**Visit note: rental firm for classroom robotics**

They rent class sets to schools and want a small self-driving car, on which students train a neural network to steer from a camera. The cars go out every week and come back knocked about. We would build 2,000 a year, at a middle price.

**Fixed by what they own**
- Raspberry Pi 3 Model B computers: 85 × 56 mm, holes on 58 × 49 mm, 40-pin header.
- 720p USB camera boards, 32 mm square, with an M12 lens.
- Chargers for 7.4 V lithium packs, with 5.5 × 2.1 mm barrel sockets.

**What it must do**
- Fit a 340 × 210 × 210 mm locker and weigh under 1.2 kg.
- Cruise at 0.5 m/s on level floors and climb 5% door ramps.
- Follow a bend of 0.4 m radius, measured at the middle of the rear axle.
- Keep 10 mm free under the whole car, for cable covers.
- Run 1.5 hours on a charge at an average of 10 W.
- Hold the lens at least 125 mm above the floor. Students set its angle by hand, anywhere from 15° up to 25° down, and it stays there.

**What it must put up with**
- Head-on runs into walls at full speed.
- Being snatched up by anything that sticks out, the camera included: three times its own weight.
- Being set down hard on one wheel: again three times its weight.
- Wheels held still by hand while the car tries to drive or steer.

It stays indoors and dry. Their technician has screwdrivers and small spanners, and wants to change worn parts without glue.

**Our side**
We make educational kits. This volume does not pay for press dies, and assembly is by hand at one bench.

The designer's answer:

**1. Load cases**

I aim at 0.9 kg, but a sum over the pieces comes nearer 1.0 kg, so every load uses 1 kg.
- Snatch or hard landing: 3 × 9.8 = 29.4 N, taken as 30 N.
- Wall: ½ × 1 × 0.68² = 0.23 J at the gearmotors' rated 200 rpm.
- Held steering: the servo's full stall torque runs into the linkage.

**2. Turning: a steered front axle**

Skid steering would save the linkage. On a 178 mm wheelbase it must overcome about 0.8 × 9.8 × 0.089 = 0.7 N·m of scrub. Across a 140 mm track that is 5 N a side, or 0.16 N·m at a 65 mm wheel. The small gearmotors I want stall at 0.08 N·m, so the front wheels steer.

One metal-geared hobby servo works both wheels. Standing upright, its 37 mm case would not fit the 35 mm between floor and deck, so it lies on its side with its shaft forward. A 20 mm horn drives the left knuckle through a drag link, and a tie rod takes the motion to the right one. Turning the front wheels at rest needs about 0.8 × 5 N × 13.5 mm = 0.054 N·m at the kingpins. That is under 0.05 N·m at the horn anywhere in its travel, against 0.17 rated.

**3. Steering arms that lean the wrong way**

For true rolling, forward arms should splay outward. Their balls would then sit 61 mm from the centreline, inside tyres that begin at 53.5 mm. Rearward arms would send the tie rod through the servo. So the 29.5 mm arms point forward and lean 16° inward. The price is that the outer wheel turns 31° and the inner about 25.5°, and the tyres scrub in tight bends. The mean angle gives 178 / tan 28° ≈ 0.33 m radius.

Each knuckle pivots on shoulder screws between the floor and a small steel plate, held on two 22 mm nylon posts. Close 3.1 mm holes keep the kingpins upright. Two 5 × 10 × 4 mm ball bearings carry each stub axle.

**4. Drive: two gearmotors, one bracket**

A single motor on a solid axle would drag a tyre in every bend. Two 48:1 gearmotors with steel shafts need neither axle nor differential. At their rated 0.03 N·m they push 2 × 0.03 / 0.0325 = 1.8 N. A 5% ramp takes 0.5 N plus about 0.3 N of rolling drag.

Separate motor brackets could each be screwed on askew. One aluminium channel under the floor's tail carries both motors, so its two bends keep the wheels in line. The rear rims press onto the motor shafts.

**5. Three levels, and a high lens**

- **Floor:** 1.5 mm stainless steel. It carries wheels, servo and battery.
- **Deck:** 2.5 mm polycarbonate. It insulates the boards and weighs a quarter as much per area as the floor.
- **Platform:** 2 mm polycarbonate on four 35 mm standoffs. With the mount straight on the deck, the lens would drop to about 107 mm at 25° down.

The head tilts on a lug squeezed between two ears. A wave washer keeps about 100 N on it. Friction gives 2 × 0.3 × 100 N × 2.8 mm ≈ 0.17 N·m, against 0.014 N·m from a 40 g head at 35 mm.

**6. What touches the wall first**

The bumper is 1.2 mm hard spring stainless, bent into a Z, 38 mm ahead of the front tyres. If it gives about 1 mm, the hit is 2 × 0.23 J / 1 mm = 460 N. With a 14 mm lever on a 60 mm wide foot, that is 6,440 / 14.4 ≈ 450 MPa, which hard strip should spring back from. A flat wing of the same sheet guards the rear tyres and the loops of cable.

**7. Power that survives held wheels**

The shield stacks on the computer's header. Separate 5 V converters feed computer and servo, so a stalled servo cannot reset the computer. A third converter caps the motors' supply at 6 V and passes a lower pack straight through. Each motor has its own MOSFET bridge, which cuts it off after half a second above 0.6 A. Each motor line has a 0.5 A resettable fuse, against 0.9 A at stall. A 5 A fuse guards the battery's line, and the main switch works a transistor that cuts the battery off from everything behind it. The pack's plug fits the chargers.

**Making**
- Laser, flat: floor and kingpin plates (304), wing (301). Outlines cost no tooling.
- Routing: deck and platform (polycarbonate), also without tooling.
- Laser and bending: bumper (301, across the rolling direction), servo bracket (DC01), motor bracket (5052).
- Injection moulding: rims, camera mount, head and visor in ABS; knuckles in PA6-GF30. Walls get draft. Slides form the tyre beds, bearing seats and hinge pockets.
- Tyres: natural rubber, pressed hollow and stripped off a core.
- Stub axles: turned, cross-drilled and nickelled. Rods: 3 mm stainless wire, threaded M3.
- Shield: four-layer FR4 board.
- Bought: servo, gearmotors, battery, bearings, ball links, wheel hexagons, standoffs, fasteners.

**Assembly and service**
1. Screw servo, horn, bumper and steering posts to the floor.
2. Build the hubs. Stack tie rod, left knuckle and drag link on one long screw, then fit knuckles and kingpin plates.
3. Slide the motor channel on from behind.
4. Add the deck standoffs and tie down the battery.
5. Build the tower on the loose deck. Pass the leads through its two windows and screw it down.
6. Add computer and shield, then the closed head.
7. Plug in. The servo and camera leads run under the computer; the motor wires drop through the rear window.
8. Fit wing and wheels, and trim the steering.

Wheels come off with one nut or a pull. The visor is prised out to open the head.

**Check**

| Target | Verdict |
|---|---|
| Locker | Met: about 300 × 187 × 190 mm, head at its highest |
| Under 1.2 kg | Met by the sum of the pieces: about 1.0 kg, over my own aim of 0.9 |
| 0.5 m/s | Met: even a 6 V pack leaves about 5.5 V after the MOSFET bridges, for 0.62 m/s unloaded and about 0.58 rolling. A bipolar bridge, which takes about 2 V, would miss it once the pack sinks below about 6.8 V |
| 5% ramp | Enough push; to be tested with warm fuses, which may open on steeper climbs |
| 0.4 m bend | 0.33 m by geometry; to be tested because of scrub |
| 10 mm underneath | Met: 11.5 mm, at the bumper screws' tips |
| 1.5 h at 10 W | Met with 2,600 mAh cells, even in a pack worn by a tenth: 7.4 × 2.6 × 0.9 / 10 = 1.7 h. Cells of 2,200 mAh would then fall just short, at 7.4 × 2.2 × 0.9 / 10 = 1.47 h |
| Lens height and tilt | Met: 141 mm at the lowest, 22° up to 30° down |
| Wall | To be tested |
| Snatched up | To be tested. Platform: 30 N over a 29 mm span, 218 / 21 ≈ 10 MPa between its screw holes |
| One-wheel landing | Gearmotor housings and front wheels to be tested. The motor's steel shaft sees 30 × 17 / 10.4 = 49 MPa, and 30 × 30 / 10.4 = 87 MPa if the tyre lands on its outer edge; even soft steel bears 200 MPa. A plastic shaft would be close to yield at the first and beyond it at the second |
| Held wheels | Motors: a stall draws 0.9 A, and the bridges cut off at 0.6 A, above the 0.4 A or so of rated load. The fuses alone would not do, as cool ones surely trip only at about 1 A. Held at part throttle, a motor may draw just under 0.6 A for long; to be tested. Steering: half the arm's strength is left (below); to be tested. Nothing cuts off a stalled servo, which takes 5.2 V × 0.9 A = 4.7 W: the shield needs a timed cut-off for it too, unless a long stall in the test leaves it unharmed |
| Service without glue | Met. The front wheels need a 7 mm socket spanner, and the knuckles, servo and head need hexagon keys of 2, 3 and 1.5 mm; each class set carries them. Ball nuts and standoff nuts are lock nuts and the horn screw has a nylon patch, where plain ones would need fresh thread lock. The ball screws are 20 mm long, as 16 mm would end flush with the lock nut at the horn. The battery's two cable ties can be released and used again |
| Price | Not costed: parts, moulds and the bench time for 2,000 cars a year must be added up |

Steering is the weakest point. At full right lock the horn's lever shrinks to 8.7 mm, and a stall puts about 54 N into the drag link. With the right wheel jammed, its arm takes 75 N × 22 mm / 30 mm³ = 55 MPa. Servos of this size with twice the torque are common, but their 110 MPa is about all that moist glass-filled nylon bears. There are no steering stops, so pulse limits in the car's software, which the model doesn't include yet, must hold the horn within 62° to the right and 39° to the left of upright.

One more weakness stays open: another car's bumper passes under the wing and meets the rear tyres. The tail needs a guard at bumper height, unless the rental firm, which I have yet to ask, can do without. Deck and platform are polycarbonate because acrylic stays brittle in a drop from a table, and its splinters could cut a student. Thread lock would craze polycarbonate too, so the tower's nuts go on dry and only snug, over spring washers.

Release waits for the pulse limits, the open tests, the costing and the firm's answer.

design.py (build123d, millimetres) builds the pieces and their assembly, and ends with product, the parts list, where each made piece names the folder of its shop programs. Its other words: bodies: what moves as one, the first standing still; joins: how the copies of a body hold; joints: a tree, each at 0 in the pose drawn; holds_by: the pair that keeps a setting, or hand, or load; stops: copies that meet at the end of a range; loops: pins that close a linkage; rolls: how it runs on the floor; cables: drawn only; order: each copy with the way it comes from, and how far; show: about six seconds of the product at work; along: threaded on before the wire is fixed; in_place: wound, tied or threaded where it sits; yearly: how many are made in a year; spec: the ratings, loads, sizes and flows of such a product; turn: leaves its place by turning; drives: what moves each axis. Part 1 of 3:

FILE: design.py
"""Self-driving teaching car: servo steering, two gearmotors, a computer with its driver shield, and a camera head on a tower.

x runs rearward from the front axle, y to the car's right, z up from the ground.
"""
from functools import cache
from math import copysign, cos, radians, sin, tan

from build123d import *


SIDES = (-1, 1)  # left, right
FORE, AFT, UP, DOWN, LEFT, RIGHT = (-1, 0, 0), (1, 0, 0), (0, 0, 1), (0, 0, -1), (0, -1, 0), (0, 1, 0)
CUT = Mode.SUBTRACT
DRAFT, CORE_DRAFT, LEAD_IN = 1, 0.6, 0.3
M3_CLEAR, M4_CLEAR, M25_CLEAR = 3.4, 4.3, 2.7
M3_FIT = 3.1  # close holes, where the screws set the wheels' alignment
NUT = {2: (4, 1.6), 2.5: (5, 2), 3: (5.5, 2.4), 4: (7, 3.2)}  # ISO 4032: across flats, height
LOCK_NUT = {2: (3.8, 3.2, 2.2), 3: (5.2, 4.4, 4), 4: (6.6, 5.6, 5)}  # ISO 10511: the collar's foot and top, whole height
CAP_HEAD = {2: (3.8, 1.5), 4: (7, 3)}  # ISO 4762: across, key
PAN_HEAD = {2.2: (4.2, 1.8), 2.5: (5, 2.1), 2.9: (5.5, 2.4), 3: (5.6, 2.4)}  # ISO 7045 and 7049: across, height
COLLAR_D, COLLAR_T = 7.2, 0.6  # the screws' collars and the nuts' washers that bear on the polycarbonate deck

# Wheels
WHEELBASE = 178
TYRE_D, WHEEL_W = 65, 26
AXLE_Z = TYRE_D / 2
FRONT_WHEEL_Y, REAR_WHEEL_Y = 53.5, 57  # inner faces
RIM_R, BED_R, FLANGE_T, RIM_MOUTH_R, RIM_STEP_R = 26, 24.5, 1.5, 23.1, 22
SPOKE_BACK = 17.5
FRONT_SPOKES, FRONT_SPOKE_FACE, FRONT_SPOKE_W, FRONT_PHASE = 10, 24.5, (3.6, 2.6), 7
FRONT_HUB_R, NUT_SEAT, NUT_RECESS_D = 8.2, 19.7, 11.4
REAR_SPOKES, REAR_SPOKE_FACE, REAR_SPOKE_W, REAR_PHASE = 5, 22, (12, 7.5), 54
REAR_HUB_R, REAR_RECESS_D, REAR_CAP_D, REAR_BOSS_D, REAR_BOSS_OUT = 11.5, 16, 10.5, 9, 3
REAR_STUD_D, REAR_STUD_H, REAR_STUD_R = 2, 1.2, 5.7  # mock wheel studs round the cap
TYRE_WALL, TYRE_STRETCH, TREAD_DEPTH, GROOVE_W, GROOVE_PITCH, TREAD_BLOCKS = 2.3, 0.5, 0.8, 0.9, 2.6, 36
RIB_W, RIB_CRUSH, SOCKET_PLAY = 1, 0.1, 0.05  # four crush ribs grip the flats of the motor's shaft
BED_KEY_W, BED_KEY_H = 5, 1.2  # two keys in the bed drive the tyre

# Three levels
FLOOR_Z, FLOOR_T, GUARD_T, DECK_T, PLATFORM_T = 18, 1.5, 1.2, 2.5, 2
STANDOFF_L, STANDOFF_AF, STUD_L, WING_POST_L = 35, 4.7, 6, 10
FLOOR_TOP = FLOOR_Z + FLOOR_T
DECK_Z = FLOOR_TOP + STANDOFF_L
DECK_TOP = DECK_Z + DECK_T
PLATFORM_Z = DECK_TOP + STANDOFF_L
PLATFORM_TOP = PLATFORM_Z + PLATFORM_T
WING_Z = DECK_TOP + WING_POST_L
SIDE_POST_Y, SIDE_SLOT = 47.5, (85.3, 44)  # the slot's middle and length
SIDE_POSTS = [(x, s * SIDE_POST_Y) for x in (58.5, 112) for s in SIDES]
TAIL_POSTS = [(198, s * 23) for s in SIDES]
TOWER_POSTS = [(x, s * 14.5) for x in (25, 55) for s in SIDES]
BUMPER_SCREWS = [(-17, s * 20) for s in SIDES]
FLOOR_EDGE = [(-22, 29), (-13, 35), (-11, 42), (-3.5, 57.5), (3.5, 57.5), (11, 42), (13, 35), (18, 31), (42, 31), (53, 53), (127, 53),
              (133, 33), (152, 33), (160, 50.4), (202, 50.4), (204, 29)]  # the tail fills the motor bracket from bend to bend
FLOOR_WINDOW = (WHEELBASE, 32, 38)  # x, length, width: it lightens the tail where the motor bracket doubles it
DECK_EDGE = [(20, 31), (35, 31), (53, 54), (127, 54), (134, 42), (182, 42), (202, 26)]
DECK_WINDOWS = [(65.5, 0, 9, 26), (168, 0, 16, 36)]  # x, y, length, width: ways for the leads
DECK_SLOTS = [(76.5, 0, 77), (85.5, -36, 13), (85.5, 36, 13), (129, 0, 23)]  # x, y, length across the car
PLATFORM = (21, 60, 19)  # front, rear, half width

# Bumper and wing
BUMPER_Z, BUMPER_TOP = FLOOR_Z - GUARD_T, 32
BUMPER_FOOT, BUMPER_BROW_X, BUMPER_SLANT, BUMPER_BEND_R, BUMPER_HALF = (-12, 27), -45, 60, 5, 32.5  # web
BUMPER_HEEL_X = BUMPER_BROW_X + (BUMPER_TOP - FLOOR_Z) / tan(radians(BUMPER_SLANT))  # brow and heel: the corners of the upper face
BUMPER_EDGE = [(-67, 55), (-70.5, 57), (-61.5, 86), (-55, 88.5), (-51, 86), (-54.5, 79), (-58.5, 60), (-51.5, 42), (-51.5, 35.5), (-54.5, 35.5), (-54.5, BUMPER_HALF)]
BUMPER_SLOT = (-61, 79, 3.4)  # x, length, width
BUMPER_TIP_SLOTS = [((-64.5, 58.5), (-58.5, 80.5), 3.4)]
WING_EDGE = [(215, 15), (207, 19), (194.5, 18.5), (194.5, 27), (205, 28), (212, 34), (215, 52), (213, 70), (209, 81), (197, 88), (200, 93.5),
             (209, 93.5), (223, 85), (226.5, 78), (222.5, 74), (222.5, 41), (229.5, 30), (224.5, 14)]
WING_SLOTS = [((204.5, 88.5), (219.5, 80), 3.6), ((219.5, 39), (219, 29), 2)]

# Steering
KINGPIN_Y, KINGPIN_D, KINGPIN_THREAD, KINGPIN_PLAY = 53, 3.5, (2.5, 5), 0.25
KINGPIN_HOLE = KINGPIN_D + 0.3
STEERING_POST_L, STEERING_POST_AF, STEERING_POST_X, STEERING_POST_Y = 22, 5.5, 7, 36
STEERING_POSTS = [(e * STEERING_POST_X, s * STEERING_POST_Y) for s in SIDES for e in SIDES]
KINGPIN_PLATE_Z = FLOOR_TOP + STEERING_POST_L
KNUCKLE_LOW, KNUCKLE_HIGH = FLOOR_TOP + KINGPIN_PLAY - AXLE_Z, KINGPIN_PLATE_Z - KINGPIN_PLAY - AXLE_Z
KNUCKLE_D, KNUCKLE_IN, KNUCKLE_OUT, KNUCKLE_BORE, KNUCKLE_BOSS_D = 14, -7, 11.5, 7.6, 6.6  # stations run outward from the kingpin
# The arms lean inward so that their ball links clear the tyres; at full lock the outer wheel therefore turns 5 degrees further than the inner one.
ARM_L, ARM_ANGLE, ARM_T, ARM_EYE_D, EYE_HOLE, WEB_L, WEB_T = 29.5, 16, 3, 7.8, 3.2, 19, 3
ARM_EDGE = [(0, -2.7), (0, 5.5), (-ARM_L, 3.6), (-ARM_L, -3.6), (-20, -2.7)]  # widened outward: at full lock its inner edge passes the post
BEARING_ID, BEARING_OD, BEARING_W = 5, 10, 4  # MR105
BEARING_STATIONS = (KNUCKLE_IN, KNUCKLE_OUT - BEARING_W)
AXLE_D, AXLE_HEAD, AXLE_SHOULDER, AXLE_END, AXLE_THREAD = 4.97, (6.5, 1.5), 17.5, 26, 4
PIN_D, PIN_L, PIN_AT = 2, 10, 13.5
HEX_AF, HEX_BACK, HEX_SOCKET = 12, 12.5, 4.5  # the 12 mm wheel hexagon of model cars
HEX_FACE = FRONT_WHEEL_Y - KINGPIN_Y + SPOKE_BACK
BALL_D, BALL_NECK, BALL_HALF, SOCKET_L, SOCKET_THREAD, ROD_D, ROD_IN, ROD_THREAD_L = 6.5, 4, 4, 24, 11, 3, 8, 10
SERVO_AXIS, SERVO_FACE_X = (10, 31), 12
SERVO_W, SERVO_T, SERVO_H, SERVO_EAR, SERVO_EAR_T, SERVO_SPAN = 40.5, 20, 37, 7.5, 2.5, 54
SERVO_HOLES = [(s * 24, SERVO_AXIS[1] + e * 5) for s in SIDES for e in SIDES]  # standard servo: 48 x 10
SPLINE_D, SPLINE_TEETH, SPLINE_TIP_X, SPLINE_L = 5.9, 25, 5, 4  # 25T servo spline
HORN_R, HORN_T, HORN_FACE_X, HORN_HUB_D, HORN_HUB_L, HORN_TIP_D = 20, 4, 2.5, 9.5, 6.2, 7.4
BRACKET_T, BRACKET_X, BRACKET_END, BRACKET_HALF, BRACKET_TOP = 1.5, SERVO_FACE_X + SERVO_EAR + SERVO_EAR_T, 41, 30, 44
BRACKET_SCREWS = [(35.5, s * 25.5) for s in SIDES]
HORN_BALL = Vector(HORN_FACE_X - BALL_HALF, SERVO_AXIS[0], SERVO_AXIS[1] + HORN_R)
ARM_EYES = [Vector(-ARM_L * cos(radians(ARM_ANGLE)), s * (KINGPIN_Y - ARM_L * sin(radians(ARM_ANGLE))), AXLE_Z) for s in SIDES]
TIE_BALLS = [eye - Vector(0, 0, BALL_HALF) for eye in ARM_EYES]
DRAG_BALL = ARM_EYES[0] + Vector(0, 0, ARM_T + BALL_HALF)
LONG_ROD_L = round((TIE_BALLS[1] - TIE_BALLS[0]).length - 2 * (SOCKET_L - ROD_IN))
SHORT_ROD_L = round((DRAG_BALL - HORN_BALL).length - 2 * (SOCKET_L - ROD_IN))

# Rear drive: TT gearmotor, measured from its shaft
GEARBOX_Y, GEARBOX_W, GEARBOX_H = 42.6, 18.8, 22.4
GEARBOX_TAIL, GEARBOX_NECK, COLLAR_END, CAN_END, CAP_END = 11.2, -25.5, -38, -47, -52
CAN_D, CAN_W, GEARBOX_PEG = 20, 15.2, -11.2
GEARBOX_HOLES = [(-20.6, e * 8.75) for e in SIDES]
SHAFT_D, SHAFT_FLATS, SHAFT_HALF = 5.4, 3.7, 18.4  # TT shaft
MOTOR_PLATE_Y, MOTOR_PLATE_T, MOTOR_PLATE_HALF, MOTOR_PLATE_TOP = GEARBOX_Y + GEARBOX_W / 2, 1.5, 26, 45
MOTOR_WAIST, MOTOR_FOOT_SCREW = (14.5, 36), (10, 27)  # the bracket narrows to pass the tail posts' nuts and a spanner on the motors' nuts
MOTOR_FOOT_SCREWS = [(WHEELBASE + e * MOTOR_FOOT_SCREW[0], s * MOTOR_FOOT_SCREW[1]) for s in SIDES for e in SIDES]

# Battery
BATTERY_X, BATTERY_L, BATTERY_W, BATTERY_T = 98, 68, 38, 19
TIE_XS, TIE_W, TIE_T, TIE_LEFT = (69, 114), 4.8, 1, -27  # the ties take in the folded lead on the left

# Computer and shield, measured from the middle of the Raspberry Pi hole pattern
STACK_X, SPACER_L, PI_T, SHIELD_T, PITCH = 113.5, 16, 1.5, 1.6, 2.54
PI_HOLES = [(e * 29, s * 24.5) for e in SIDES for s in SIDES]
PI_L, SHIELD_L, BOARD_W = 85, 65, 56
PI_Z = DECK_TOP + SPACER_L
PI_TOP = PI_Z + PI_T
SHIELD_Z = PI_TOP + SPACER_L
SHIELD_TOP = SHIELD_Z + SHIELD_T
HEADER_BASE, HEADER_PIN, PIN_SQUARE, PINCH = 2.5, 6, 0.64, 0.04  # contacts and header bodies grip by the pinch
GPIO_AT, GPIO_PINS = (0, 24.5), (20, 2)  # Raspberry Pi 40-pin header
SERVO_HEADER_AT, SERVO_PINS = (-11.43, -24), (10, 3)
SENSOR_HEADER_AT, SENSOR_PINS = (-29, 0), (2, 16)
BRIDGES_AT, TERMINAL_AT, TERMINAL_WAYS, TERMINAL_PITCH, SWITCH_AT = [(11, -18.5), (18, -18.5)], (28.3, -9.5), 4, 5, (12, 11)
TAIL_L, PIN_HOLE, TERMINAL_HOLE, SWITCH_HOLE = 3, 1, 1.3, 0.9  # solder tails and their plated holes
SWITCH_LEGS = [(k * 2.5, s * 3) for s in (1, -1) for k in (-1, 0, 1)]
JACK_AT, JACK_AXIS = (33, 14), 6.5  # mouth of the 5.5 x 2.1 barrel socket
JACK_LEGS = [(-13.7, 0, 90), (-7.7, 0, 90), (-10.7, 4.7, 0)]  # from the mouth, with the way each lies
SMALL_CAN, LARGE_CAN = (6.3, 7.7), (8, 10)  # electrolytic capacitors: across, height
SMALL_CANS_AT, LARGE_CANS_AT = [(-10.5, 9.5), (-12.5, -7.5)], [(1, 6), (8, -3.5)]
USB_YS, USB_MOUTH, USB_PORTS = (1, 19), 54.5, (4, 12)

# Camera mount
BASE_X, BASE_HALF, BASE_PANEL, BASE_WALL = (28.5, 51), 13.5, 12.2, 1.6
FOOT_Z, FOOT_H, FOOT_X, FOOT_HALF, FOOT_WALL, FOOT_RIB_X = 106, 15, (20, 53), 15, 1.8, 28.5
FOOT_TOP_R, FOOT_LOW_R = 3, 2.5
RAIL_X, RAIL_Y, RAIL_Z = (22.5, 60), (15.2, 18), (108, 110.5)
BEARER_XS = [(26.5, 34.1), (48.4, 53)]  # they carry the foot and, at their ends, the rails
JAW_X, JAW_T, HOOK_Y, HOOK_H = (34.5, 48), 1.6, 14.2, 1.8
HOOK_Z = FOOT_Z + FOOT_H + 0.2
BASE_SCREWS, BASE_SCREW, BASE_BOSS_D = [(35.5, 0), (44, 0)], (2.9, 22), 5.8  # through platform and base into the foot
HINGE, TILT = (45, 0, 125.5), 8
EAR_Y, EAR_T, HINGE_HOLE, WASHER_SEAT, HINGE_NUT_SEAT = 8.4, 3, 2.2, 10.4, 9.9
WASHER_D, WASHER_T, WAVE_T = 5, 0.3, 0.5  # ISO 7089 and DIN 137, M2: the wave washer, 0.8 high when free, is drawn as pressed and keeps about 100 N on the hinge
EAR_EDGE = [(-7.5, -4.5), (-7, 1.5), (-4.6, 4.2), (-2, 4.2), (0, 2.9), (1.6, 4.2), (3.8, 4.2), (5.6, 1.8), (6, -4.5)]

# Camera head, measured from its hinge with the lens level: corners of the right half
HEAD_WALL, LENS_Z, LENS_FRONT, LENS_D = 1.6, 35.2, -30.5, 14
CAMERA_X, CAMERA_T, CAMERA_SQUARE, HOLDER_D = -7, 1.2, 32, 14
SLOT_PLAY, SLOT_WALL, SLOT_HALF, SLOT_MOUTH, SLOT_ROOT = 0.25, 1.1, 10.5, 12.5, 18  # the board's slot in each shell
FACE_RIB_Z, EDGE_RIB_Z = 9.3, 7  # crush ribs on the board's faces and edges, above and below the lens
BROW_TOP, BROW_LOW, BROW_END, TEMPLE_LOW = (-28.5, 0, 56), (-28.5, 0, 43.5), (-21, 14, 54.5), (-18.5, 16.5, 47)
CHIN_TOP, CHIN_LOW, CHEEK_TOP, CHEEK_LOW, THROAT = (-30, 0, 25), (-30, 0, 14), (-27.5, 15.5, 22.5), (-27.5, 15.5, 17), (-24.5, 15.5, 12)
SIDE_TOP, SIDE_UPPER, SIDE_REAR, SIDE_LOWER, SIDE_LOW = (-6, 18, 53), (10.5, 19.5, 38), (12.5, 20, 30), (11.5, 20, 20), (0.5, 18.5, 10.5)
CROWN = (9, 13, 50.5)
FLANK = [(CHEEK_TOP, CHEEK_LOW, SIDE_REAR), (THROAT, SIDE_LOW, (-24.5, 0, 11.3)), (CHIN_LOW, CHEEK_LOW, THROAT)]
NAPE = [(CROWN, SIDE_UPPER, (19, 0, 46)), (SIDE_UPPER, SIDE_REAR, (22, 0, 35)), (SIDE_REAR, SIDE_LOWER, (21.5, 0, 24)),
        (SIDE_LOWER, SIDE_LOW, (10, 0, 11.5))]
SKULL = [(BROW_TOP, BROW_LOW, BROW_END), (BROW_TOP, BROW_END, SIDE_TOP), (BROW_END, TEMPLE_LOW, SIDE_TOP), (SIDE_TOP, SIDE_UPPER, CROWN),
         (SIDE_TOP, CROWN, (9, 0, 51.5)), *FLANK, *NAPE]
JAW = [(CHIN_TOP, CHIN_LOW, CHEEK_TOP), (CHIN_TOP, CHEEK_TOP, (-25.5, 14.5, 25.5)), ((-8, 0, 10), (-8, 0, 30), (-9, 15, 30)),
       ((-20, 0, 35), (-8, 0, 35), (-8, 15, 34)), *FLANK]
CREST_SIDE = ((-17, 11, 57), (1, 11, 53.5), (-16.5, 13.6, 53.5))
CREST_BACK = [((2.5, 0, 53), (1, 11, 53.5), (4, 0, 49)), ((-20, 0, 48), (0, 0, 48), (0, 11, 50.2))]
CREST = [((-26, 0, 58.5), (-26, 0, 50), (-19.4, 11, 57)), ((-26, 0, 58.7), (-19.4, 11, 57), (1, 11, 53.7)), CREST_SIDE, *CREST_BACK]
CREST_ROOM_FLOOR = ((-20, 0, 47), (0, 0, 47), (0, 11, 48.5))
CREST_STEP = [((-27.3, 0, 57.4), (-27.3, 0, 50), (-20.7, 11, 56)), ((-27.3, 0, 57.4), (-20.7, 11, 56), (-4, 11, 53.5)), CREST_SIDE,
              ((-8, 0, 53), (-8, 0, 56), (-9, 11, 56)), ((-27, 0, 54.6), (-10, 0, 53.4), (-10, 11, 53.7))]
RECESS_LIPS = [(BROW_LOW, (-19, 0, 43.5), (-19, 17, 45.8)), ((-30, 0, 26.2), (-25.5, 0, 26.2), (-25.5, 17, 25.2))]
RECESS_BACK = [((-19, 0, 45), (-13.5, 0, 36), (-12.5, 17, 36)), ((-13.5, 0, 36), (-25.5, 0, 26.2), (-25.5, 17, 25.2))]
VISOR_TOP, VISOR_LOW = (-20, 15.5, 45.5), (-26, 14.5, 25.5)
VISOR_FACE = [(VISOR_TOP, VISOR_LOW, (-29.3, 0, 26.3)), (VISOR_TOP, VISOR_LOW, (-13, 16.5, 36))]
VISOR_WALL, VISOR_GAP, VISOR_BLEND = 1.3, 0.1, 1.5
PRONG_Y, PRONG_Z, PRONG_GRIP_X, PRONG_END = (7.4, 8.7), (34.4, 39), -15, -10.6  # a prong of the visor beside the lens, where its shell grips it
CHEEK_BEVEL = [(CHEEK_TOP, (-25.5, 14.5, 25.5), (-12.3, 17.25, 35.5)), ((-12.3, 17.25, 35.5), (-30, 17.25, 35.5), (-30, 0, 35.7))]
NECK_X, NECK_HALF, NECK_Z, NECK_SEAM_X, LUG_R, LUG_HALF = (-6.7, 5.3), 10, 6.5, (2.4, 3.1), 4, 5
HEEL_X, HEEL_Z, TILT_RANGE = 6.5, (-2.25, 0.5), (-14, 38)  # the lug's heel meets the foot when the lens looks 22 degrees up
HEAD_SCREWS, HEAD_SCREW_SEAT, HEAD_PEGS = [(13.5, 38), (13.5, 24)], 3.5, [(-21, 52, 7.5), (-23, 18.5, 13.5)]  # pegs: x, z and their sockets' depth
MICROPHONE_Z, LEAD_X, LEAD_D = 48, 9.5, 3.6


# ---------------------------------------------------------------- sketch and feature helpers

def outline(points, plane=Plane.XY, radius=0):
    """A closed polygon on a plane, its corners rounded if a radius is given."""
    with BuildSketch(plane) as sketch:
        with BuildLine():
            Polyline(*points, close=True)
        make_face()
        if radius:
            fillet(sketch.vertices(), radius)
    return sketch.sketch


def both_sides(half):
    """The right half of an outline, followed by its mirror image."""
    return [*half, *[(x, -y) for x, y in reversed(half)]]


def block(x, y, z, mode=Mode.ADD):
    """A box between two values on each axis."""
    with Locations((min(x), min(y), min(z))):
        Box(abs(x[1] - x[0]), abs(y[1] - y[0]), abs(z[1] - z[0]), align=Align.MIN, mode=mode)


def boss(d, start, end, draft=0, mode=Mode.ADD):
    """A round boss or hole, d across at its start, that narrows toward its end by the draft."""
    way = Vector(end) - Vector(start)
    with Locations(Plane(start, z_dir=way)):
        if draft:
            Cone(d / 2, d / 2 - way.length * tan(radians(draft)), way.length, align=(Align.CENTER, Align.CENTER, Align.MIN), mode=mode)
        else:
            Cylinder(d / 2, way.length, align=(Align.CENTER, Align.CENTER, Align.MIN), mode=mode)


def pad(x, y, z, draft=DRAFT, plane=Plane.XY, mode=Mode.ADD):
    """A rectangular pad or pocket, full size at z[0], that narrows toward z[1] by the draft."""
    lean = abs(z[1] - z[0]) * tan(radians(draft))
    loft([outline([(x[0] + i, y[0] + i), (x[1] - i, y[0] + i), (x[1] - i, y[1] - i), (x[0] + i, y[1] - i)], plane.offset(at))
          for i, at in zip((0, lean), z)], ruled=True, mode=mode)


def turned(profile, mode=Mode.ADD):
    """Revolves a profile of (radius, z) about the z axis."""
    revolve(outline(profile, Plane.XZ), Axis.Z, mode=mode)


def hexagon(across_flats, z=0):
    with BuildSketch(Plane.XY.offset(z)) as sketch:
        RegularPolygon(across_flats / 2, 6, major_radius=False)
    return sketch.sketch


def flatted(d, across_flats, plane):
    """A round with two flats, which lie square to the plane's x."""
    with BuildSketch(plane) as sketch:
        Circle(d / 2)
        Rectangle(across_flats, d, mode=Mode.INTERSECT)
    return sketch.sketch


def spline_section(d, plane):
    steps = 2 * SPLINE_TEETH
    return outline([Vector(d / 2 - 0.3 * (k % 2), 0).rotate(Axis.Z, 360 * k / steps) for k in range(steps)], plane)


def holes(places, d):
    with Locations(*places):
        Circle(d / 2, mode=CUT)


def slot_pairs(slots):
    """Cuts each slot (from, to, width) on the right side and on the left."""
    for a, b, width in slots:
        for s in SIDES:
            start, end = Vector(a[0], s * a[1]), Vector(b[0], s * b[1])
            SlotCenterPoint((start + end) / 2, end, width, mode=CUT)


def facet_plane(corners, inside, inset=0):
    """The plane through three corners, facing away from a point inside and set in by the inset."""
    a, b, c = map(Vector, corners)
    normal = (b - a).cross(c - a).normalized()
    normal = normal if normal.dot(a - Vector(inside)) > 0 else -normal
    return Plane(a - normal * inset, z_dir=normal)


def faceted(facets, inside, inset=0):
    """The right half of a faceted body: a block trimmed by one plane for each facet."""
    with BuildPart() as body:
        block((-40, 30), (0, 25), (0, 65))
        for corners in facets:
            split(bisect_by=facet_plane(corners, inside, inset), keep=Keep.BOTTOM)
    return body.part


# ---------------------------------------------------------------- sheet pieces

def make_floor():
    with BuildPart() as floor:
        with BuildSketch():
            add(outline(both_sides(FLOOR_EDGE), radius=3))
            holes(SIDE_POSTS + TAIL_POSTS + BUMPER_SCREWS + BRACKET_SCREWS, M3_CLEAR)
            holes(STEERING_POSTS + MOTOR_FOOT_SCREWS, M3_FIT)
            holes([(0, s * KINGPIN_Y) for s in SIDES], KINGPIN_HOLE)
            holes([(106.5, s * 34) for s in SIDES], M3_CLEAR)  # spare
            with Locations(*[(SIDE_SLOT[0], s * SIDE_POST_Y) for s in SIDES]):
                SlotOverall(SIDE_SLOT[1], M3_CLEAR, mode=CUT)
            with Locations(*[(x, s * 24.5) for x in (*TIE_XS, 101.5) for s in SIDES]):
                SlotOverall(15, 6, rotation=90, mode=CUT)  # for releasable cable ties
            with Locations((FLOOR_WINDOW[0], 0)):
                RectangleRounded(*FLOOR_WINDOW[1:], 4, mode=CUT)
        extrude(amount=FLOOR_T)
    return floor.part


def make_deck():
    with BuildPart() as deck:
        with BuildSketch():
            add(outline(both_sides(DECK_EDGE), radius=3))
            holes(SIDE_POSTS + TAIL_POSTS + TOWER_POSTS + [(165, s * 24) for s in SIDES], M3_CLEAR)
            holes([(STACK_X + x, y) for x, y in PI_HOLES], M25_CLEAR + 0.2)
            with Locations(*[(SIDE_SLOT[0], s * (SIDE_POST_Y + 1)) for s in SIDES]):
                SlotOverall(SIDE_SLOT[1] - 4, M3_CLEAR, mode=CUT)
            for x, y, length in DECK_SLOTS:
                with Locations((x, y)):
                    SlotOverall(length, 3, rotation=90, mode=CUT)
            for x, y, length, width in DECK_WINDOWS:
                with Locations((x, y)):
                    RectangleRounded(length, width, 3, mode=CUT)
        extrude(amount=DECK_T)
    return deck.part


def make_platform():
    front, rear, half = PLATFORM
    with BuildPart() as platform:
        with BuildSketch():
            add(outline(both_sides([(front, half), (rear, half)]), radius=2))
            holes(TOWER_POSTS + BASE_SCREWS, M3_CLEAR)
        extrude(amount=PLATFORM_T)
    return platform.part


def make_wing():
    with BuildPart() as wing:
        with BuildSketch():
            add(outline(both_sides(WING_EDGE), radius=2.5))
            holes(TAIL_POSTS, M3_CLEAR)
            slot_pairs(WING_SLOTS)
        extrude(amount=GUARD_T)
    return wing.part


def make_kingpin_plate():
    """Its origin is the kingpin; the posts lie toward -y."""
    reach = KINGPIN_Y - STEERING_POST_Y
    with BuildPart() as plate:
        with BuildSketch():
            add(outline([(-10.5, -reach - 3.2), (10.5, -reach - 3.2), (10.5, -reach + 4), (3, 4.2), (-3, 4.2), (-10.5, -reach + 4)], radius=2.5))
            holes([(e * STEERING_POST_X, -reach) for e in SIDES], M3_FIT)
            holes([(0, 0)], KINGPIN_HOLE)
        extrude(amount=FLOOR_T)
    return plate.part


def bent_section(points, bends, plane):
    """The section of a bent sheet; bends maps a corner's number to its radius."""
    with BuildSketch(plane) as section:
        add(outline(points))
        for corner, radius in bends.items():
            fillet(section.vertices().sort_by_distance(points[corner])[0], radius)
    return section.sketch


def bumper_plan():
    with BuildSketch() as plan:
        add(outline(both_sides([*BUMPER_EDGE, (BUMPER_HEEL_X + 6, BUMPER_HALF), BUMPER_FOOT]), radius=1.2))
        holes(BUMPER_SCREWS, M3_CLEAR)
        with Locations((BUMPER_SLOT[0], 0)):
            SlotOverall(*BUMPER_SLOT[1:], rotation=90, mode=CUT)
        slot_pairs(BUMPER_TIP_SLOTS)
    return plan.sketch


def make_bumper():
    """A spring that takes the knocks: a foot under the floor's nose, a slanting web and the blade."""
    t, r, nose = GUARD_T, BUMPER_BEND_R, -80
    mitre = t * tan(radians(BUMPER_SLANT / 2))
    side = [(0, BUMPER_Z), (BUMPER_HEEL_X - mitre, BUMPER_Z), (BUMPER_BROW_X - mitre, BUMPER_TOP - t), (nose, BUMPER_TOP - t), (nose, BUMPER_TOP),
            (BUMPER_BROW_X, BUMPER_TOP), (BUMPER_HEEL_X, FLOOR_Z), (0, FLOOR_Z)]
    with BuildPart() as bumper:
        extrude(bent_section(side, {1: r + t, 2: r, 5: r + t, 6: r}, Plane.XZ), 100, both=True)
        extrude(bumper_plan(), 50, both=True, mode=Mode.INTERSECT)
    return bumper.part


def servo_bracket_foot():
    with BuildSketch() as foot:
        add(outline(both_sides([(BRACKET_X - 5, BRACKET_HALF), (BRACKET_END, BRACKET_HALF)]), radius=2))
        with Locations((BRACKET_X - 3, 0)):
            RectangleRounded(14, SERVO_W + 0.5, 1, mode=CUT)  # runs through the bend
        holes(BRACKET_SCREWS, M3_CLEAR)
    return foot.sketch


def servo_bracket_tabs():
    """The two uprights, as y and z."""
    inner = (SERVO_W + 0.5) / 2
    with BuildSketch() as tabs:
        for s in SIDES:
            add(outline([(s * inner, 5), (s * BRACKET_HALF, 5), (s * BRACKET_HALF, BRACKET_TOP), (s * inner, BRACKET_TOP)], radius=3.5))
    return tabs.sketch


def make_servo_bracket():
    x, z, t = BRACKET_X, FLOOR_TOP, BRACKET_T
    side = [(BRACKET_END + 1, z), (x, z), (x, BRACKET_TOP + 1), (x + t, BRACKET_TOP + 1), (x + t, z + t), (BRACKET_END + 1, z + t)]
    with BuildPart() as bracket:
        extrude(bent_section(side, {1: 2 * t, 4: t}, Plane.XZ), BRACKET_HALF, both=True)
        extrude(servo_bracket_foot(), 50, both=True, mode=Mode.INTERSECT)
        with BuildSketch(Plane.YZ):
            with Locations((0, z + 2 * t)):
                Rectangle(80, 30, align=(Align.CENTER, Align.MIN))
            add(servo_bracket_tabs(), mode=CUT)
        extrude(amount=BRACKET_END, mode=CUT)
        for y, z in SERVO_HOLES:
            boss(M4_CLEAR, (x, y, z), (x + t, y, z), mode=CUT)
    return bracket.part


def motor_bracket_plate():
    """An upright, as x from the shaft and z."""
    half = MOTOR_PLATE_HALF
    with BuildSketch() as plate:
        add(outline([(-half, 5), (half, 5), (half, MOTOR_PLATE_TOP), (-half, MOTOR_PLATE_TOP)], radius=4))
        holes([(0, AXLE_Z)], 8)
        holes([(GEARBOX_PEG, AXLE_Z)], 4.4)
        holes([(x, AXLE_Z + z) for x, z in GEARBOX_HOLES], M3_CLEAR)
    return plate.sketch


def motor_bracket_foot():
    half, y = MOTOR_PLATE_HALF, MOTOR_PLATE_Y
    rear = both_sides([(half, y + 8), (half, y - 8), MOTOR_WAIST])
    with BuildSketch() as foot:
        add(outline([*rear, *[(-x, -y) for x, y in rear]], radius=3))
        holes([(x - WHEELBASE, y) for x, y in MOTOR_FOOT_SCREWS], M3_FIT)
    return foot.sketch


def make_motor_bracket():
    """One channel under the floor's tail carries both gearmotors, so that its two bends keep the rear wheels in line."""
    y, t, top = MOTOR_PLATE_Y, MOTOR_PLATE_T, MOTOR_PLATE_TOP + 1
    right = [(y + t, FLOOR_Z - t), (y + t, top), (y, top), (y, FLOOR_Z)]
    with BuildPart() as bracket:
        extrude(bent_section([*right, *[(-y, z) for y, z in reversed(right)]], {0: 2 * t, 3: t, 4: t, 7: 2 * t}, Plane.YZ), MOTOR_PLATE_HALF, both=True)
        extrude(motor_bracket_foot(), 50, both=True, mode=Mode.INTERSECT)
        extrude(Plane.XZ * motor_bracket_plate(), 60, both=True, mode=Mode.INTERSECT)
    return bracket.part


# ---------------------------------------------------------------- wheels: z runs outward from the inner face

def rim_barrel(step_top):
    """The tyre's bed between two flanges, with a step inside on which the spokes end."""
    lean = 0.1
    turned([(RIM_MOUTH_R, 0), (RIM_R - 0.4, 0), (RIM_R, 0.4), (RIM_R, FLANGE_T - lean), (BED_R, FLANGE_T), (BED_R, WHEEL_W - FLANGE_T),
            (RIM_R, WHEEL_W - FLANGE_T + lean), (RIM_R, WHEEL_W - 0.4), (RIM_R - 0.4, WHEEL_W), (RIM_MOUTH_R + 0.5, WHEEL_W),
            (RIM_MOUTH_R, WHEEL_W - 0.6), (RIM_MOUTH_R - 0.15, step_top), (RIM_STEP_R, step_top - 0.6), (RIM_STEP_R - 0.1, SPOKE_BACK),
            (RIM_MOUTH_R - 0.3, SPOKE_BACK)])
    bed_keys(FLANGE_T - 0.5, WHEEL_W - FLANGE_T + 0.5)


def bed_keys(low, high, mode=Mode.ADD):
    for s in SIDES:
        pad((-BED_KEY_W / 2, BED_KEY_W / 2), (low, high), (s * (BED_R - 0.8), s * (BED_R + BED_KEY_H)), 5, Plane.YZ, mode)


def spoke_outlines(widths, reach, phase, count):
    with PolarLocations(0, count, phase):
        add(outline(both_sides([(r, -width / 2) for r, width in zip(reach, widths)])))


def spoke_star(widths, reach, hub_r, crotch_r, face, phase, count):
    """Tapered spokes round a hub, with rounded crotches; they rise with draft from the plane of their backs."""
    with BuildSketch(Plane.XY.offset(SPOKE_BACK)) as star:
        spoke_outlines(widths, reach, phase, count)
        Circle(hub_r)
        fillet([v for v in star.vertices() if Vector(v).length < hub_r + 2], crotch_r)
    extrude(star.sketch, face - SPOKE_BACK, taper=2)


def make_front_rim():
    socket_mouth = SPOKE_BACK - HEX_SOCKET
    with BuildPart() as rim:
        rim_barrel(21.5)
        spoke_star(FRONT_SPOKE_W, (6.5, 23.8), FRONT_HUB_R + 0.3, 0.7, FRONT_SPOKE_FACE, FRONT_PHASE, FRONT_SPOKES)
        turned([(0, socket_mouth), (FRONT_HUB_R + 0.1, socket_mouth), (FRONT_HUB_R + 0.2, SPOKE_BACK), (0, SPOKE_BACK)])
        boss(NUT_RECESS_D + 0.2, (0, 0, FRONT_SPOKE_FACE), (0, 0, NUT_SEAT), DRAFT, CUT)
        boss(M4_CLEAR, (0, 0, NUT_SEAT), (0, 0, SPOKE_BACK), DRAFT, CUT)
        loft([hexagon(HEX_AF + 0.8, socket_mouth), hexagon(HEX_AF + 0.25, socket_mouth + 0.4), hexagon(HEX_AF + 0.15, SPOKE_BACK)], ruled=True, mode=CUT)
    return rim.part


def make_rear_rim():
    recess_floor, seat = SPOKE_BACK + 1.8, GEARBOX_Y + SHAFT_HALF - REAR_WHEEL_Y
    with BuildPart() as rim:
        rim_barrel(REAR_SPOKE_FACE + 0.3)
        spoke_star(REAR_SPOKE_W, (8.5, 23.4), REAR_HUB_R, 1.9, REAR_SPOKE_FACE, REAR_PHASE, REAR_SPOKES)
        turned([(0, -REAR_BOSS_OUT), (REAR_BOSS_D / 2 - 0.3, -REAR_BOSS_OUT), (REAR_BOSS_D / 2, SPOKE_BACK), (0, SPOKE_BACK)])
        turned([(0, REAR_SPOKE_FACE), (REAR_RECESS_D / 2 + 0.3, REAR_SPOKE_FACE), (REAR_RECESS_D / 2 - 0.5, recess_floor), (REAR_CAP_D / 2, recess_floor),
                (REAR_CAP_D / 2 - 0.2, REAR_SPOKE_FACE - 1.2), (REAR_CAP_D / 2 - 0.8, REAR_SPOKE_FACE - 0.7), (0, REAR_SPOKE_FACE - 0.7)], CUT)
        with PolarLocations(REAR_STUD_R, REAR_SPOKES, REAR_PHASE + 180 / REAR_SPOKES):
            boss(REAR_STUD_D, (0, 0, recess_floor), (0, 0, recess_floor + REAR_STUD_H), 5)
        with BuildSketch(Plane.XY.offset(SPOKE_BACK)) as pockets:
            spoke_outlines((REAR_SPOKE_W[0] - 3.7, REAR_SPOKE_W[1] - 2.7), (10.2, 21), REAR_PHASE, REAR_SPOKES)
        extrude(pockets.sketch, REAR_SPOKE_FACE - 1.7 - SPOKE_BACK, taper=2, mode=CUT)  # cored from behind
        with BuildSketch(Plane.XY.offset(seat)) as socket:  # for the TT shaft
            add(flatted(SHAFT_D + 2 * SOCKET_PLAY, SHAFT_FLATS + 2 * SOCKET_PLAY, Plane.XY))
            with GridLocations(SHAFT_FLATS - 2 * RIB_CRUSH + RIB_W, 2.4, 2, 2):
                Circle(RIB_W / 2, mode=CUT)
        extrude(socket.sketch, -seat - REAR_BOSS_OUT, mode=CUT)
        loft([flatted(SHAFT_D + 0.8, SHAFT_FLATS + 0.8, Plane.XY.offset(-REAR_BOSS_OUT)),
              flatted(SHAFT_D - 0.3, SHAFT_FLATS - 0.3, Plane.XY.offset(0.7 - REAR_BOSS_OUT))], ruled=True, mode=CUT)
        boss(3.2, (0, 0, seat), (0, 0, SPOKE_BACK + 2.1), CORE_DRAFT, CUT)
    return rim.part


def make_tyre():
    """A hollow casing with three ring grooves, hooked cross grooves and notched shoulders."""
    r, half, bead = TYRE_D / 2, WHEEL_W / 2, BED_R - TYRE_STRETCH
    seat, inner = half - FLANGE_T, r - TYRE_WALL - 0.2
    with BuildPart() as tyre:
        with BuildSketch(Plane.XZ):
            with BuildLine():
                Polyline((r - 2.2, half), (RIM_R + 0.1, half - 0.2), (RIM_R + 0.1, seat + 0.1), (bead, seat), (bead, seat - 2), (RIM_R + 0.6, seat - 2),
                         (RIM_R + 1.6, half - TYRE_WALL - 0.2), (inner - 1.2, half - TYRE_WALL - 0.2), (inner, half - TYRE_WALL - 1.6), (inner, 0), (r, 0), (r, 6))
                Line((r, 6), (r - 0.1, half - 2.1))
                RadiusArc((r - 0.1, half - 2.1), (r - 2.2, half), -2.1)
            make_face()
            mirror(about=Plane.XZ)
            with Locations(*[(r, k * GROOVE_PITCH) for k in (-1, 0, 1)]):
                Rectangle(2 * TREAD_DEPTH, GROOVE_W, mode=CUT)
        revolve(axis=Axis.Z)
        bed_keys(-half, half, CUT)
        tread, w = Plane((r - TREAD_DEPTH, 0, 0), x_dir=(0, 1, 0), z_dir=(1, 0, 0)), GROOVE_W
        hook = [(-1.6, 4), (-1.6, 7.3), (0.6, 7.9), (1, 10), (1 + w, 10), (0.5 + w, 7.2), (-1.6 + w, 6.6), (-1.6 + w, 4)]
        hooks = [extrude(outline([(s * x, s * y) for x, y in hook], tread), 2, dir=(1, 0, 0), mode=Mode.PRIVATE) for s in SIDES]
        notches = [extrude(outline([(r - 0.6, s * (half - 2.3)), (r + 1, s * (half - 2.3)), (r + 1, s * (half + 1)), (r - 2, s * (half + 1)), (r - 2, s * (half - 0.6))], Plane.XZ),
                           w / 2, both=True, mode=Mode.PRIVATE) for s in SIDES]
        with PolarLocations(0, TREAD_BLOCKS):
            add(hooks, mode=CUT)
        with PolarLocations(0, 2 * TREAD_BLOCKS):
            add(notches, mode=CUT)
    return tyre.part


# ---------------------------------------------------------------- steering

@cache
def make_right_knuckle():
    """Its origin is where kingpin and axle cross; +y is outward."""
    arm = Plane.XY.rotated((0, 0, ARM_ANGLE))
    with BuildPart() as knuckle:
        boss(KNUCKLE_D, (0, KNUCKLE_IN, 0), (0, KNUCKLE_OUT, 0))
        for end in (KNUCKLE_LOW, KNUCKLE_HIGH):
            boss(KNUCKLE_BOSS_D, (0, 0, 0), (0, 0, end), DRAFT)
            top = end - 0.8 * (1 if end > 0 else -1)
            loft([outline([(-length, -t / 2), (0, -t / 2), (0, t / 2), (-length, t / 2)], arm.offset(z))
                  for length, t, z in ((WEB_L + (3 if end > 0 else -2), WEB_T, 0), (2.5, WEB_T - 0.6, top))], ruled=True)
        with BuildSketch(arm):
            add(outline(ARM_EDGE))
            with Locations((-ARM_L, 0)):
                Circle(ARM_EYE_D / 2)
                Circle(EYE_HOLE / 2, mode=CUT)
        extrude(amount=ARM_T, taper=DRAFT)
        boss(EYE_HOLE + 2 * LEAD_IN, arm.from_local_coords((-ARM_L, 0, 0)), arm.from_local_coords((-ARM_L, 0, 2 * LEAD_IN)), 45, CUT)
        boss(KNUCKLE_BORE, (0, KNUCKLE_OUT - BEARING_W, 0), (0, KNUCKLE_IN + BEARING_W, 0), CORE_DRAFT, CUT)
        for mouth, way in ((KNUCKLE_IN, 1), (KNUCKLE_OUT, -1)):  # bearing seats with their lead-ins
            boss(BEARING_OD - 0.06, (0, mouth, 0), (0, mouth + way * BEARING_W, 0), mode=CUT)
            boss(BEARING_OD + 0.6, (0, mouth, 0), (0, mouth + way * 0.4, 0), 45, CUT)
        for end in (KNUCKLE_LOW, KNUCKLE_HIGH):
            boss(0.8 * KINGPIN_THREAD[0], (0, 0, end), (0, 0, 0), CORE_DRAFT, CUT)
            boss(0.8 * KINGPIN_THREAD[0] + 2 * LEAD_IN, (0, 0, end), (0, 0, end - copysign(2 * LEAD_IN, end)), 45, CUT)
    return knuckle.part


def make_left_knuckle():
    with BuildPart() as knuckle:
        add(make_right_knuckle())
        mirror(about=Plane.XZ, mode=Mode.REPLACE)
    return knuckle.part


def axle_profile():
    (head_d, head_l), r, thread = AXLE_HEAD, AXLE_D / 2, AXLE_THREAD / 2
    return [(0, AXLE_END), (thread - 0.5, AXLE_END), (thread, AXLE_END - 0.5), (thread, AXLE_SHOULDER), (r - 0.2, AXLE_SHOULDER), (r, AXLE_SHOULDER - 0.2),
            (r, KNUCKLE_IN), (head_d / 2, KNUCKLE_IN), (head_d / 2, KNUCKLE_IN - head_l), (0, KNUCKLE_IN - head_l)]


def make_stub_axle():
    with BuildPart() as axle:
        turned(axle_profile())
        boss(PIN_D + 0.05, (-AXLE_D, 0, PIN_AT), (AXLE_D, 0, PIN_AT), mode=CUT)
    return axle.part


def make_rod(length):
    """Threaded M3, right-hand, at both ends: turning it does not change the link's length."""
    with BuildPart() as rod:
        Cylinder(ROD_D / 2, length)
        chamfer(rod.edges().filter_by(GeomType.CIRCLE), 0.3)
    return rod.part


def make_long_rod():
    return make_rod(LONG_ROD_L)


def make_short_rod():
    return make_rod(SHORT_ROD_L)


# ---------------------------------------------------------------- camera mount and head

def make_gimbal_base():
    """A hollow pedestal with two rails. Two keys place the camera foot, and two jaws clip over it until the screws draw it down."""
    (x0, x1), shelf = BASE_X, FOOT_Z - BASE_WALL
    with BuildPart() as base:
        pad((x0 + 0.5, x1 - 0.5), (-BASE_PANEL, BASE_PANEL), (FOOT_Z, PLATFORM_TOP))
        for a, b in ((x0, x0 + 2.4), (x1 - 2.4, x1)):
            pad((a, b), (-BASE_HALF, BASE_HALF), (FOOT_Z, PLATFORM_TOP))
        for bearer in BEARER_XS:
            pad(bearer, (-RAIL_Y[1] + 0.3, RAIL_Y[1] - 0.3), (RAIL_Z[0], shelf))
        pad(RAIL_X, (-RAIL_Y[0] - 0.05, RAIL_Y[0] + 0.05), (RAIL_Z[0], FOOT_Z), mode=CUT)
        loft([outline([(x, BASE_PANEL - 1), (x + length, BASE_PANEL - 1), (x + length, y), (x, y)], Plane.XY.offset(z))
              for x, length, y, z in ((x0 + 3, 16, BASE_PANEL + 0.7, FOOT_Z), (x0 + 13, 3, BASE_PANEL + 0.4, PLATFORM_TOP + 2))], ruled=True)  # gusset
        pad((x0 + 0.2 + BASE_WALL, x1 - 0.2 - BASE_WALL), (-BASE_PANEL + BASE_WALL, BASE_PANEL - BASE_WALL), (PLATFORM_TOP, shelf), mode=CUT)
        for x, y in BASE_SCREWS:
            boss(BASE_BOSS_D + 0.4, (x, y, shelf), (x, y, PLATFORM_TOP), DRAFT)
            boss(M3_CLEAR, (x, y, PLATFORM_TOP), (x, y, FOOT_Z), CORE_DRAFT, CUT)
        for s in SIDES:
            pad(RAIL_X, sorted(s * y for y in RAIL_Y), RAIL_Z)
            pad((RAIL_X[0], BEARER_XS[0][0] + 0.2), sorted((s * (RAIL_Y[0] + 0.2), s * (RAIL_Y[1] - 0.6))), (RAIL_Z[0], shelf + 0.4))  # tab under the rail's nose
            y0, y1 = RAIL_Y[0] + 0.05, RAIL_Y[0] + JAW_T
            jaw = [(RAIL_Z[1] - 0.5, 0, y0, y1 + 1.1), (RAIL_Z[1] + 2, 0.05, y0 - 0.05, y1), (HOOK_Z, 0.25, y0 - 0.25, y1 - 0.25)]
            hook = [(HOOK_Z, 0.25, HOOK_Y, y1 - 0.25), (HOOK_Z + 0.5, 0.3, HOOK_Y + 0.02, y1 - 0.27), (HOOK_Z + HOOK_H, 0.35, y0 + 0.1, y1 - 0.3)]
            for rows in (jaw, hook):
                loft([outline([(JAW_X[0] + i, s * a), (JAW_X[1] - i, s * a), (JAW_X[1] - i, s * b), (JAW_X[0] + i, s * b)], Plane.XY.offset(z))
                      for z, i, a, b in rows], ruled=True)
        key_y = FOOT_HALF - FOOT_WALL - 0.1
        for x, way in ((FOOT_RIB_X, 1), (FOOT_X[1] - FOOT_WALL, -1)):  # the keys
            pad(sorted((x + way * 0.1, x + way * 1.7)), (-key_y, key_y), (FOOT_Z, FOOT_Z + 2), 8)
    return base.part


def hinge_pockets():
    """The way of the hinge screw: on the left a seat for its washer that opens into the ear's notch, on the right a hexagon that holds the lock nut."""
    x, _, z = HINGE
    with BuildPart() as pockets:
        boss(HINGE_HOLE, (x, -FOOT_HALF, z), (x, FOOT_HALF, z))
        boss(WASHER_D + 0.3, (x, -FOOT_HALF, z), (x, -WASHER_SEAT, z))
        block((x - 1.2, x + 1.2), (-WASHER_SEAT, -FOOT_HALF), (z, z + 5))
        with BuildSketch(Plane((x, HINGE_NUT_SEAT, z), x_dir=AFT, z_dir=RIGHT)):
            RegularPolygon(NUT[2][0] / 2 + 0.03, 6, major_radius=False)
        extrude(amount=FOOT_HALF - HINGE_NUT_SEAT)
    return pockets.part

def make_camera_foot():
    """A rounded box, open below, with the two ears of the tilt hinge and two bosses for the base's screws."""
    top, (x0, x1) = FOOT_Z + FOOT_H, FOOT_X
    with BuildPart() as ears:
        lean = (HINGE[2] - top) * tan(radians(CORE_DRAFT))
        for s in SIDES:
            pad(FOOT_X, sorted((s * (EAR_Y - lean), s * (EAR_Y + EAR_T + lean))), (top, top + 10), CORE_DRAFT)
        extrude(outline([(HINGE[0] + x, HINGE[2] + z) for x, z in EAR_EDGE], Plane.XZ), FOOT_HALF, both=True, mode=Mode.INTERSECT)
    with BuildPart() as foot:
        for end in (top, FOOT_Z):
            pad(FOOT_X, (-FOOT_HALF, FOOT_HALF), (FOOT_Z + FOOT_LOW_R, end))
        fillet(foot.edges().group_by(Axis.Z)[-1].filter_by(Axis.X), FOOT_TOP_R)
        fillet(foot.edges().group_by(Axis.Z)[0].filter_by(Axis.X), FOOT_LOW_R - 0.1)
        pad((JAW_X[0] - 0.3, JAW_X[1] + 0.3), (-FOOT_HALF + 0.15, FOOT_HALF - 0.15), (top - 4, top))  # square shoulders under the hooks
        inner = FOOT_HALF - FOOT_WALL
        for room in ((x0 + FOOT_WALL, FOOT_RIB_X - 1.1), (FOOT_RIB_X, x1 - FOOT_WALL)):
            pad(room, (-inner, inner), (FOOT_Z, top - FOOT_WALL), mode=CUT)
        fillet([e for e in foot.edges().filter_by(Axis.X) if abs(e.center().Z - top + FOOT_WALL) < 0.01 and abs(e.center().Y) < inner], 1.2)
        for x, y in BASE_SCREWS:
            boss(BASE_BOSS_D + 0.2, (x, y, top - FOOT_WALL), (x, y, FOOT_Z), CORE_DRAFT)
            boss(0.8 * BASE_SCREW[0], (x, y, FOOT_Z), (x, y, top - FOOT_WALL), CORE_DRAFT, CUT)
            boss(BASE_SCREW[0] + LEAD_IN, (x, y, FOOT_Z), (x, y, FOOT_Z + 2 * LEAD_IN), 45, CUT)
        add(ears.part)
        add(hinge_pockets(), mode=CUT)
    return foot.part


IN_SKULL, IN_JAW, IN_CREST, IN_RECESS, BY_CHEEK = (0, 5, 30), (-20, 5, 20), (-15, 3, 55), (-22, 5, 36), (-25, 20, 30)
ACROSS = Plane((0, 0, 0), x_dir=(0, 0, 1), z_dir=(0, 1, 0))  # the parting of the head: its x is the head's z, its y the head's x


@cache
def head_skin():
    """The solid right half of the head, with the visor's recess, the neck and the lug."""
    with BuildPart() as skin:
        add([faceted(SKULL, IN_SKULL), faceted(JAW, IN_JAW), faceted(CREST, IN_CREST), faceted(CREST_STEP, IN_CREST)])
        add([faceted(RECESS_LIPS + RECESS_BACK, IN_RECESS), faceted(CHEEK_BEVEL, BY_CHEEK)], mode=CUT)
        pad((NECK_Z, 12), NECK_X, (0, NECK_HALF), plane=ACROSS)
        pad((NECK_Z - 1, 9.8), NECK_SEAM_X, (NECK_HALF, NECK_HALF - 0.3), 10, ACROSS, CUT)
        pad((0, NECK_Z + 1), (-LUG_R + 0.1, LUG_R - 0.1), (0, LUG_HALF), plane=ACROSS)
        pad(HEEL_Z, (0, HEEL_X), (0, LUG_HALF), plane=ACROSS)
        boss(2 * LUG_R, (0, 0, 0), (0, EAR_Y, 0), DRAFT)
    return skin.part


@cache
def head_room():
    """The room inside the right half."""
    with BuildPart() as room:
        add([faceted(SKULL, IN_SKULL, HEAD_WALL), faceted(JAW, IN_JAW, HEAD_WALL), faceted([*CREST[:-1], CREST_ROOM_FLOOR], IN_CREST, HEAD_WALL)])
        add(faceted(RECESS_LIPS + RECESS_BACK, IN_RECESS, -HEAD_WALL), mode=CUT)
        pad((NECK_Z + HEAD_WALL, 14), (NECK_X[0] + HEAD_WALL, NECK_X[1] - HEAD_WALL), (0, NECK_HALF - HEAD_WALL), plane=ACROSS)
        pad((3.2, 10), (-LUG_R + HEAD_WALL, LUG_R - HEAD_WALL), (0, LUG_HALF - HEAD_WALL), plane=ACROSS)
    return room.part


def head_openings():
    """For the lens holder with the visor's prong, the microphone and the lead: each lies half in either shell."""
    front, back = -26, CAMERA_X - 3
    with BuildPart() as openings:
        extrude(flatted(HOLDER_D + 0.3, HOLDER_D - RIB_CRUSH, Plane((front, 0, LENS_Z), x_dir=UP, z_dir=AFT)), back - front)  # its flats pinch the holder
        pad((PRONG_Z[0] + RIB_CRUSH - 0.04, PRONG_Z[1] - RIB_CRUSH + 0.04), (front + 6, back), (5, PRONG_Y[1] + 0.2), CORE_DRAFT, ACROSS)
        boss(2.4, (-30, 0, MICROPHONE_Z), (-25, 0, MICROPHONE_Z))
        boss(LEAD_D - 0.2, (LEAD_X, 0, 8), (LEAD_X, 0, 17))  # the shells grip the lead's sheath
    return openings.part


def board_slot():
    """Two walls with crush ribs that grip the camera board's faces, and two ridges that bite its edge as the shells close."""
    edge = CAMERA_SQUARE / 2 - RIB_CRUSH
    with BuildPart() as slot:
        for face, way in ((CAMERA_X, -1), (CAMERA_X + CAMERA_T, 1)):
            wall = sorted(face + way * x for x in (SLOT_PLAY, SLOT_PLAY + SLOT_WALL))
            pad((LENS_Z - SLOT_HALF, LENS_Z + SLOT_HALF), wall, (SLOT_ROOT, SLOT_MOUTH), CORE_DRAFT, ACROSS)
            for e in SIDES:
                with Locations(Plane((face + way * (RIB_W / 2 - RIB_CRUSH), 0, LENS_Z + e * FACE_RIB_Z), z_dir=RIGHT)):
                    boss(RIB_W, (0, 0, SLOT_ROOT), (0, 0, SLOT_MOUTH + 1))
                    boss(RIB_W, (0, 0, SLOT_MOUTH + 1), (0, 0, SLOT_MOUTH + 0.1), 20)
        for z in (LENS_Z - EDGE_RIB_Z, LENS_Z + EDGE_RIB_Z):
            extrude(outline([(edge, z), (edge + 1, z - 1), (edge + 1, z + 1)], Plane.YZ.offset(CAMERA_X + CAMERA_T / 2)), CAMERA_T, both=True)
    return slot.part


def head_shell(with_screw_heads):
    """A half shell on the +y side, with the slot for the camera board and either screw pockets and sockets, or bosses and pegs."""
    with BuildPart() as inside:
        add(head_room())
        add(board_slot(), mode=CUT)
        for x, z in HEAD_SCREWS:
            boss(8.2 if with_screw_heads else 5, (x, 20, z), (x, 0, z), DRAFT, CUT)
        for x, z, _ in HEAD_PEGS:
            boss(4.6 if with_screw_heads else 3.4, (x, 18, z), (x, 0, z), DRAFT, CUT)
    with BuildPart() as shell:
        add(head_skin())
        add([inside.part, head_openings()], mode=CUT)
        boss(HINGE_HOLE + 0.1, (0, 0, 0), (0, EAR_Y, 0), CORE_DRAFT, CUT)
        for x, z in HEAD_SCREWS:
            if with_screw_heads:
                boss(5.2, (x, 21, z), (x, HEAD_SCREW_SEAT, z), DRAFT, CUT)
                boss(2.4, (x, 0, z), (x, HEAD_SCREW_SEAT, z), mode=CUT)
            else:
                boss(1.75, (x, 0, z), (x, 11, z), CORE_DRAFT, CUT)
        for x, z, depth in HEAD_PEGS:
            if with_screw_heads:
                boss(2.2, (x, 0, z), (x, depth, z), DRAFT, CUT)
            else:
                boss(2, (x, 0, z), (x, -2.5, z), 3)
    return shell.part


def make_right_head_shell():
    return head_shell(True)


def make_left_head_shell():
    with BuildPart() as shell:
        add(head_shell(False))
        mirror(about=Plane.XZ, mode=Mode.REPLACE)
    return shell.part


def prong_section(x, lead_in=0):
    """Its sharp upper and lower edges crush in the shell's notch."""
    lean = (x - PRONG_GRIP_X) * tan(radians(CORE_DRAFT))
    y0, y1, z0, z1 = PRONG_Y[0] + lean, PRONG_Y[1] - lean, PRONG_Z[0] + lean + lead_in, PRONG_Z[1] - lean - lead_in
    middle, bevel = sum(PRONG_Y) / 2, (y1 - y0) / 2
    return outline([(middle, z0), (y1, z0 + bevel), (y1, z1 - bevel), (middle, z1), (y0, z1 - bevel), (y0, z0 + bevel)], Plane.YZ.offset(x))


def make_visor():
    """It is pushed in from the front on two prongs, and is prised out again to open the head."""
    with BuildPart() as prong:
        loft([prong_section(-27), prong_section(PRONG_END - 1.5), prong_section(PRONG_END, 2 * LEAD_IN)], ruled=True)
        add(faceted(VISOR_FACE, IN_RECESS, VISOR_WALL / 2), mode=Mode.INTERSECT)
    with BuildPart() as visor:
        add(faceted(VISOR_FACE, IN_RECESS))
        fillet(visor.edges().sort_by_distance((Vector(VISOR_TOP) + Vector(VISOR_LOW)) / 2)[0], VISOR_BLEND)
        add(faceted(RECESS_LIPS, IN_RECESS, VISOR_GAP), mode=Mode.INTERSECT)
        add(faceted(RECESS_BACK, IN_RECESS), mode=Mode.INTERSECT)
        add(faceted(VISOR_FACE, IN_RECESS, VISOR_WALL), mode=CUT)
        add(prong.part)
        mirror(about=Plane.XZ)
        boss(LENS_D + 0.5, (-32, 0, LENS_Z), (-15, 0, LENS_Z), CORE_DRAFT, CUT)
    return visor.part


# ---------------------------------------------------------------- shield

def board_blank(length, thickness):
    """A board on the Raspberry Pi hole pattern."""
    with BuildPart() as board:
        with BuildSketch():
            with Locations(((length - SHIELD_L) / 2, 0)):
                RectangleRounded(length, BOARD_W, 3)
            holes(PI_HOLES, M25_CLEAR)
        extrude(amount=thickness)
    return board.part


def pin_places(at, count, pitch=PITCH):
    """A field of pins, counted along y and then along x."""
    return [(at[0] + (i - (count[0] - 1) / 2) * pitch, at[1] + (j - (count[1] - 1) / 2) * pitch) for i in range(count[0]) for j in range(count[1])]


def make_shield():
    with BuildPart() as shield:
        add(board_blank(SHIELD_L, SHIELD_T))
        with BuildSketch():
            with Locations(*pin_places(GPIO_AT, GPIO_PINS), *pin_places(SERVO_HEADER_AT, SERVO_PINS), *pin_places(SENSOR_HEADER_AT, SENSOR_PINS)):
                Circle(PIN_HOLE / 2)
            with Locations(*pin_places(TERMINAL_AT, (1, TERMINAL_WAYS), TERMINAL_PITCH)):
                Circle(TERMINAL_HOLE / 2)
            with Locations(SWITCH_AT), Locations(*SWITCH_LEGS):
                Circle(SWITCH_HOLE / 2)
            for x, y, angle in JACK_LEGS:
                with Locations((JACK_AT[0] + x, JACK_AT[1] + y)):
                    SlotOverall(3, 1, rotation=angle)
        extrude(amount=SHIELD_T, mode=CUT)
    return shield.part
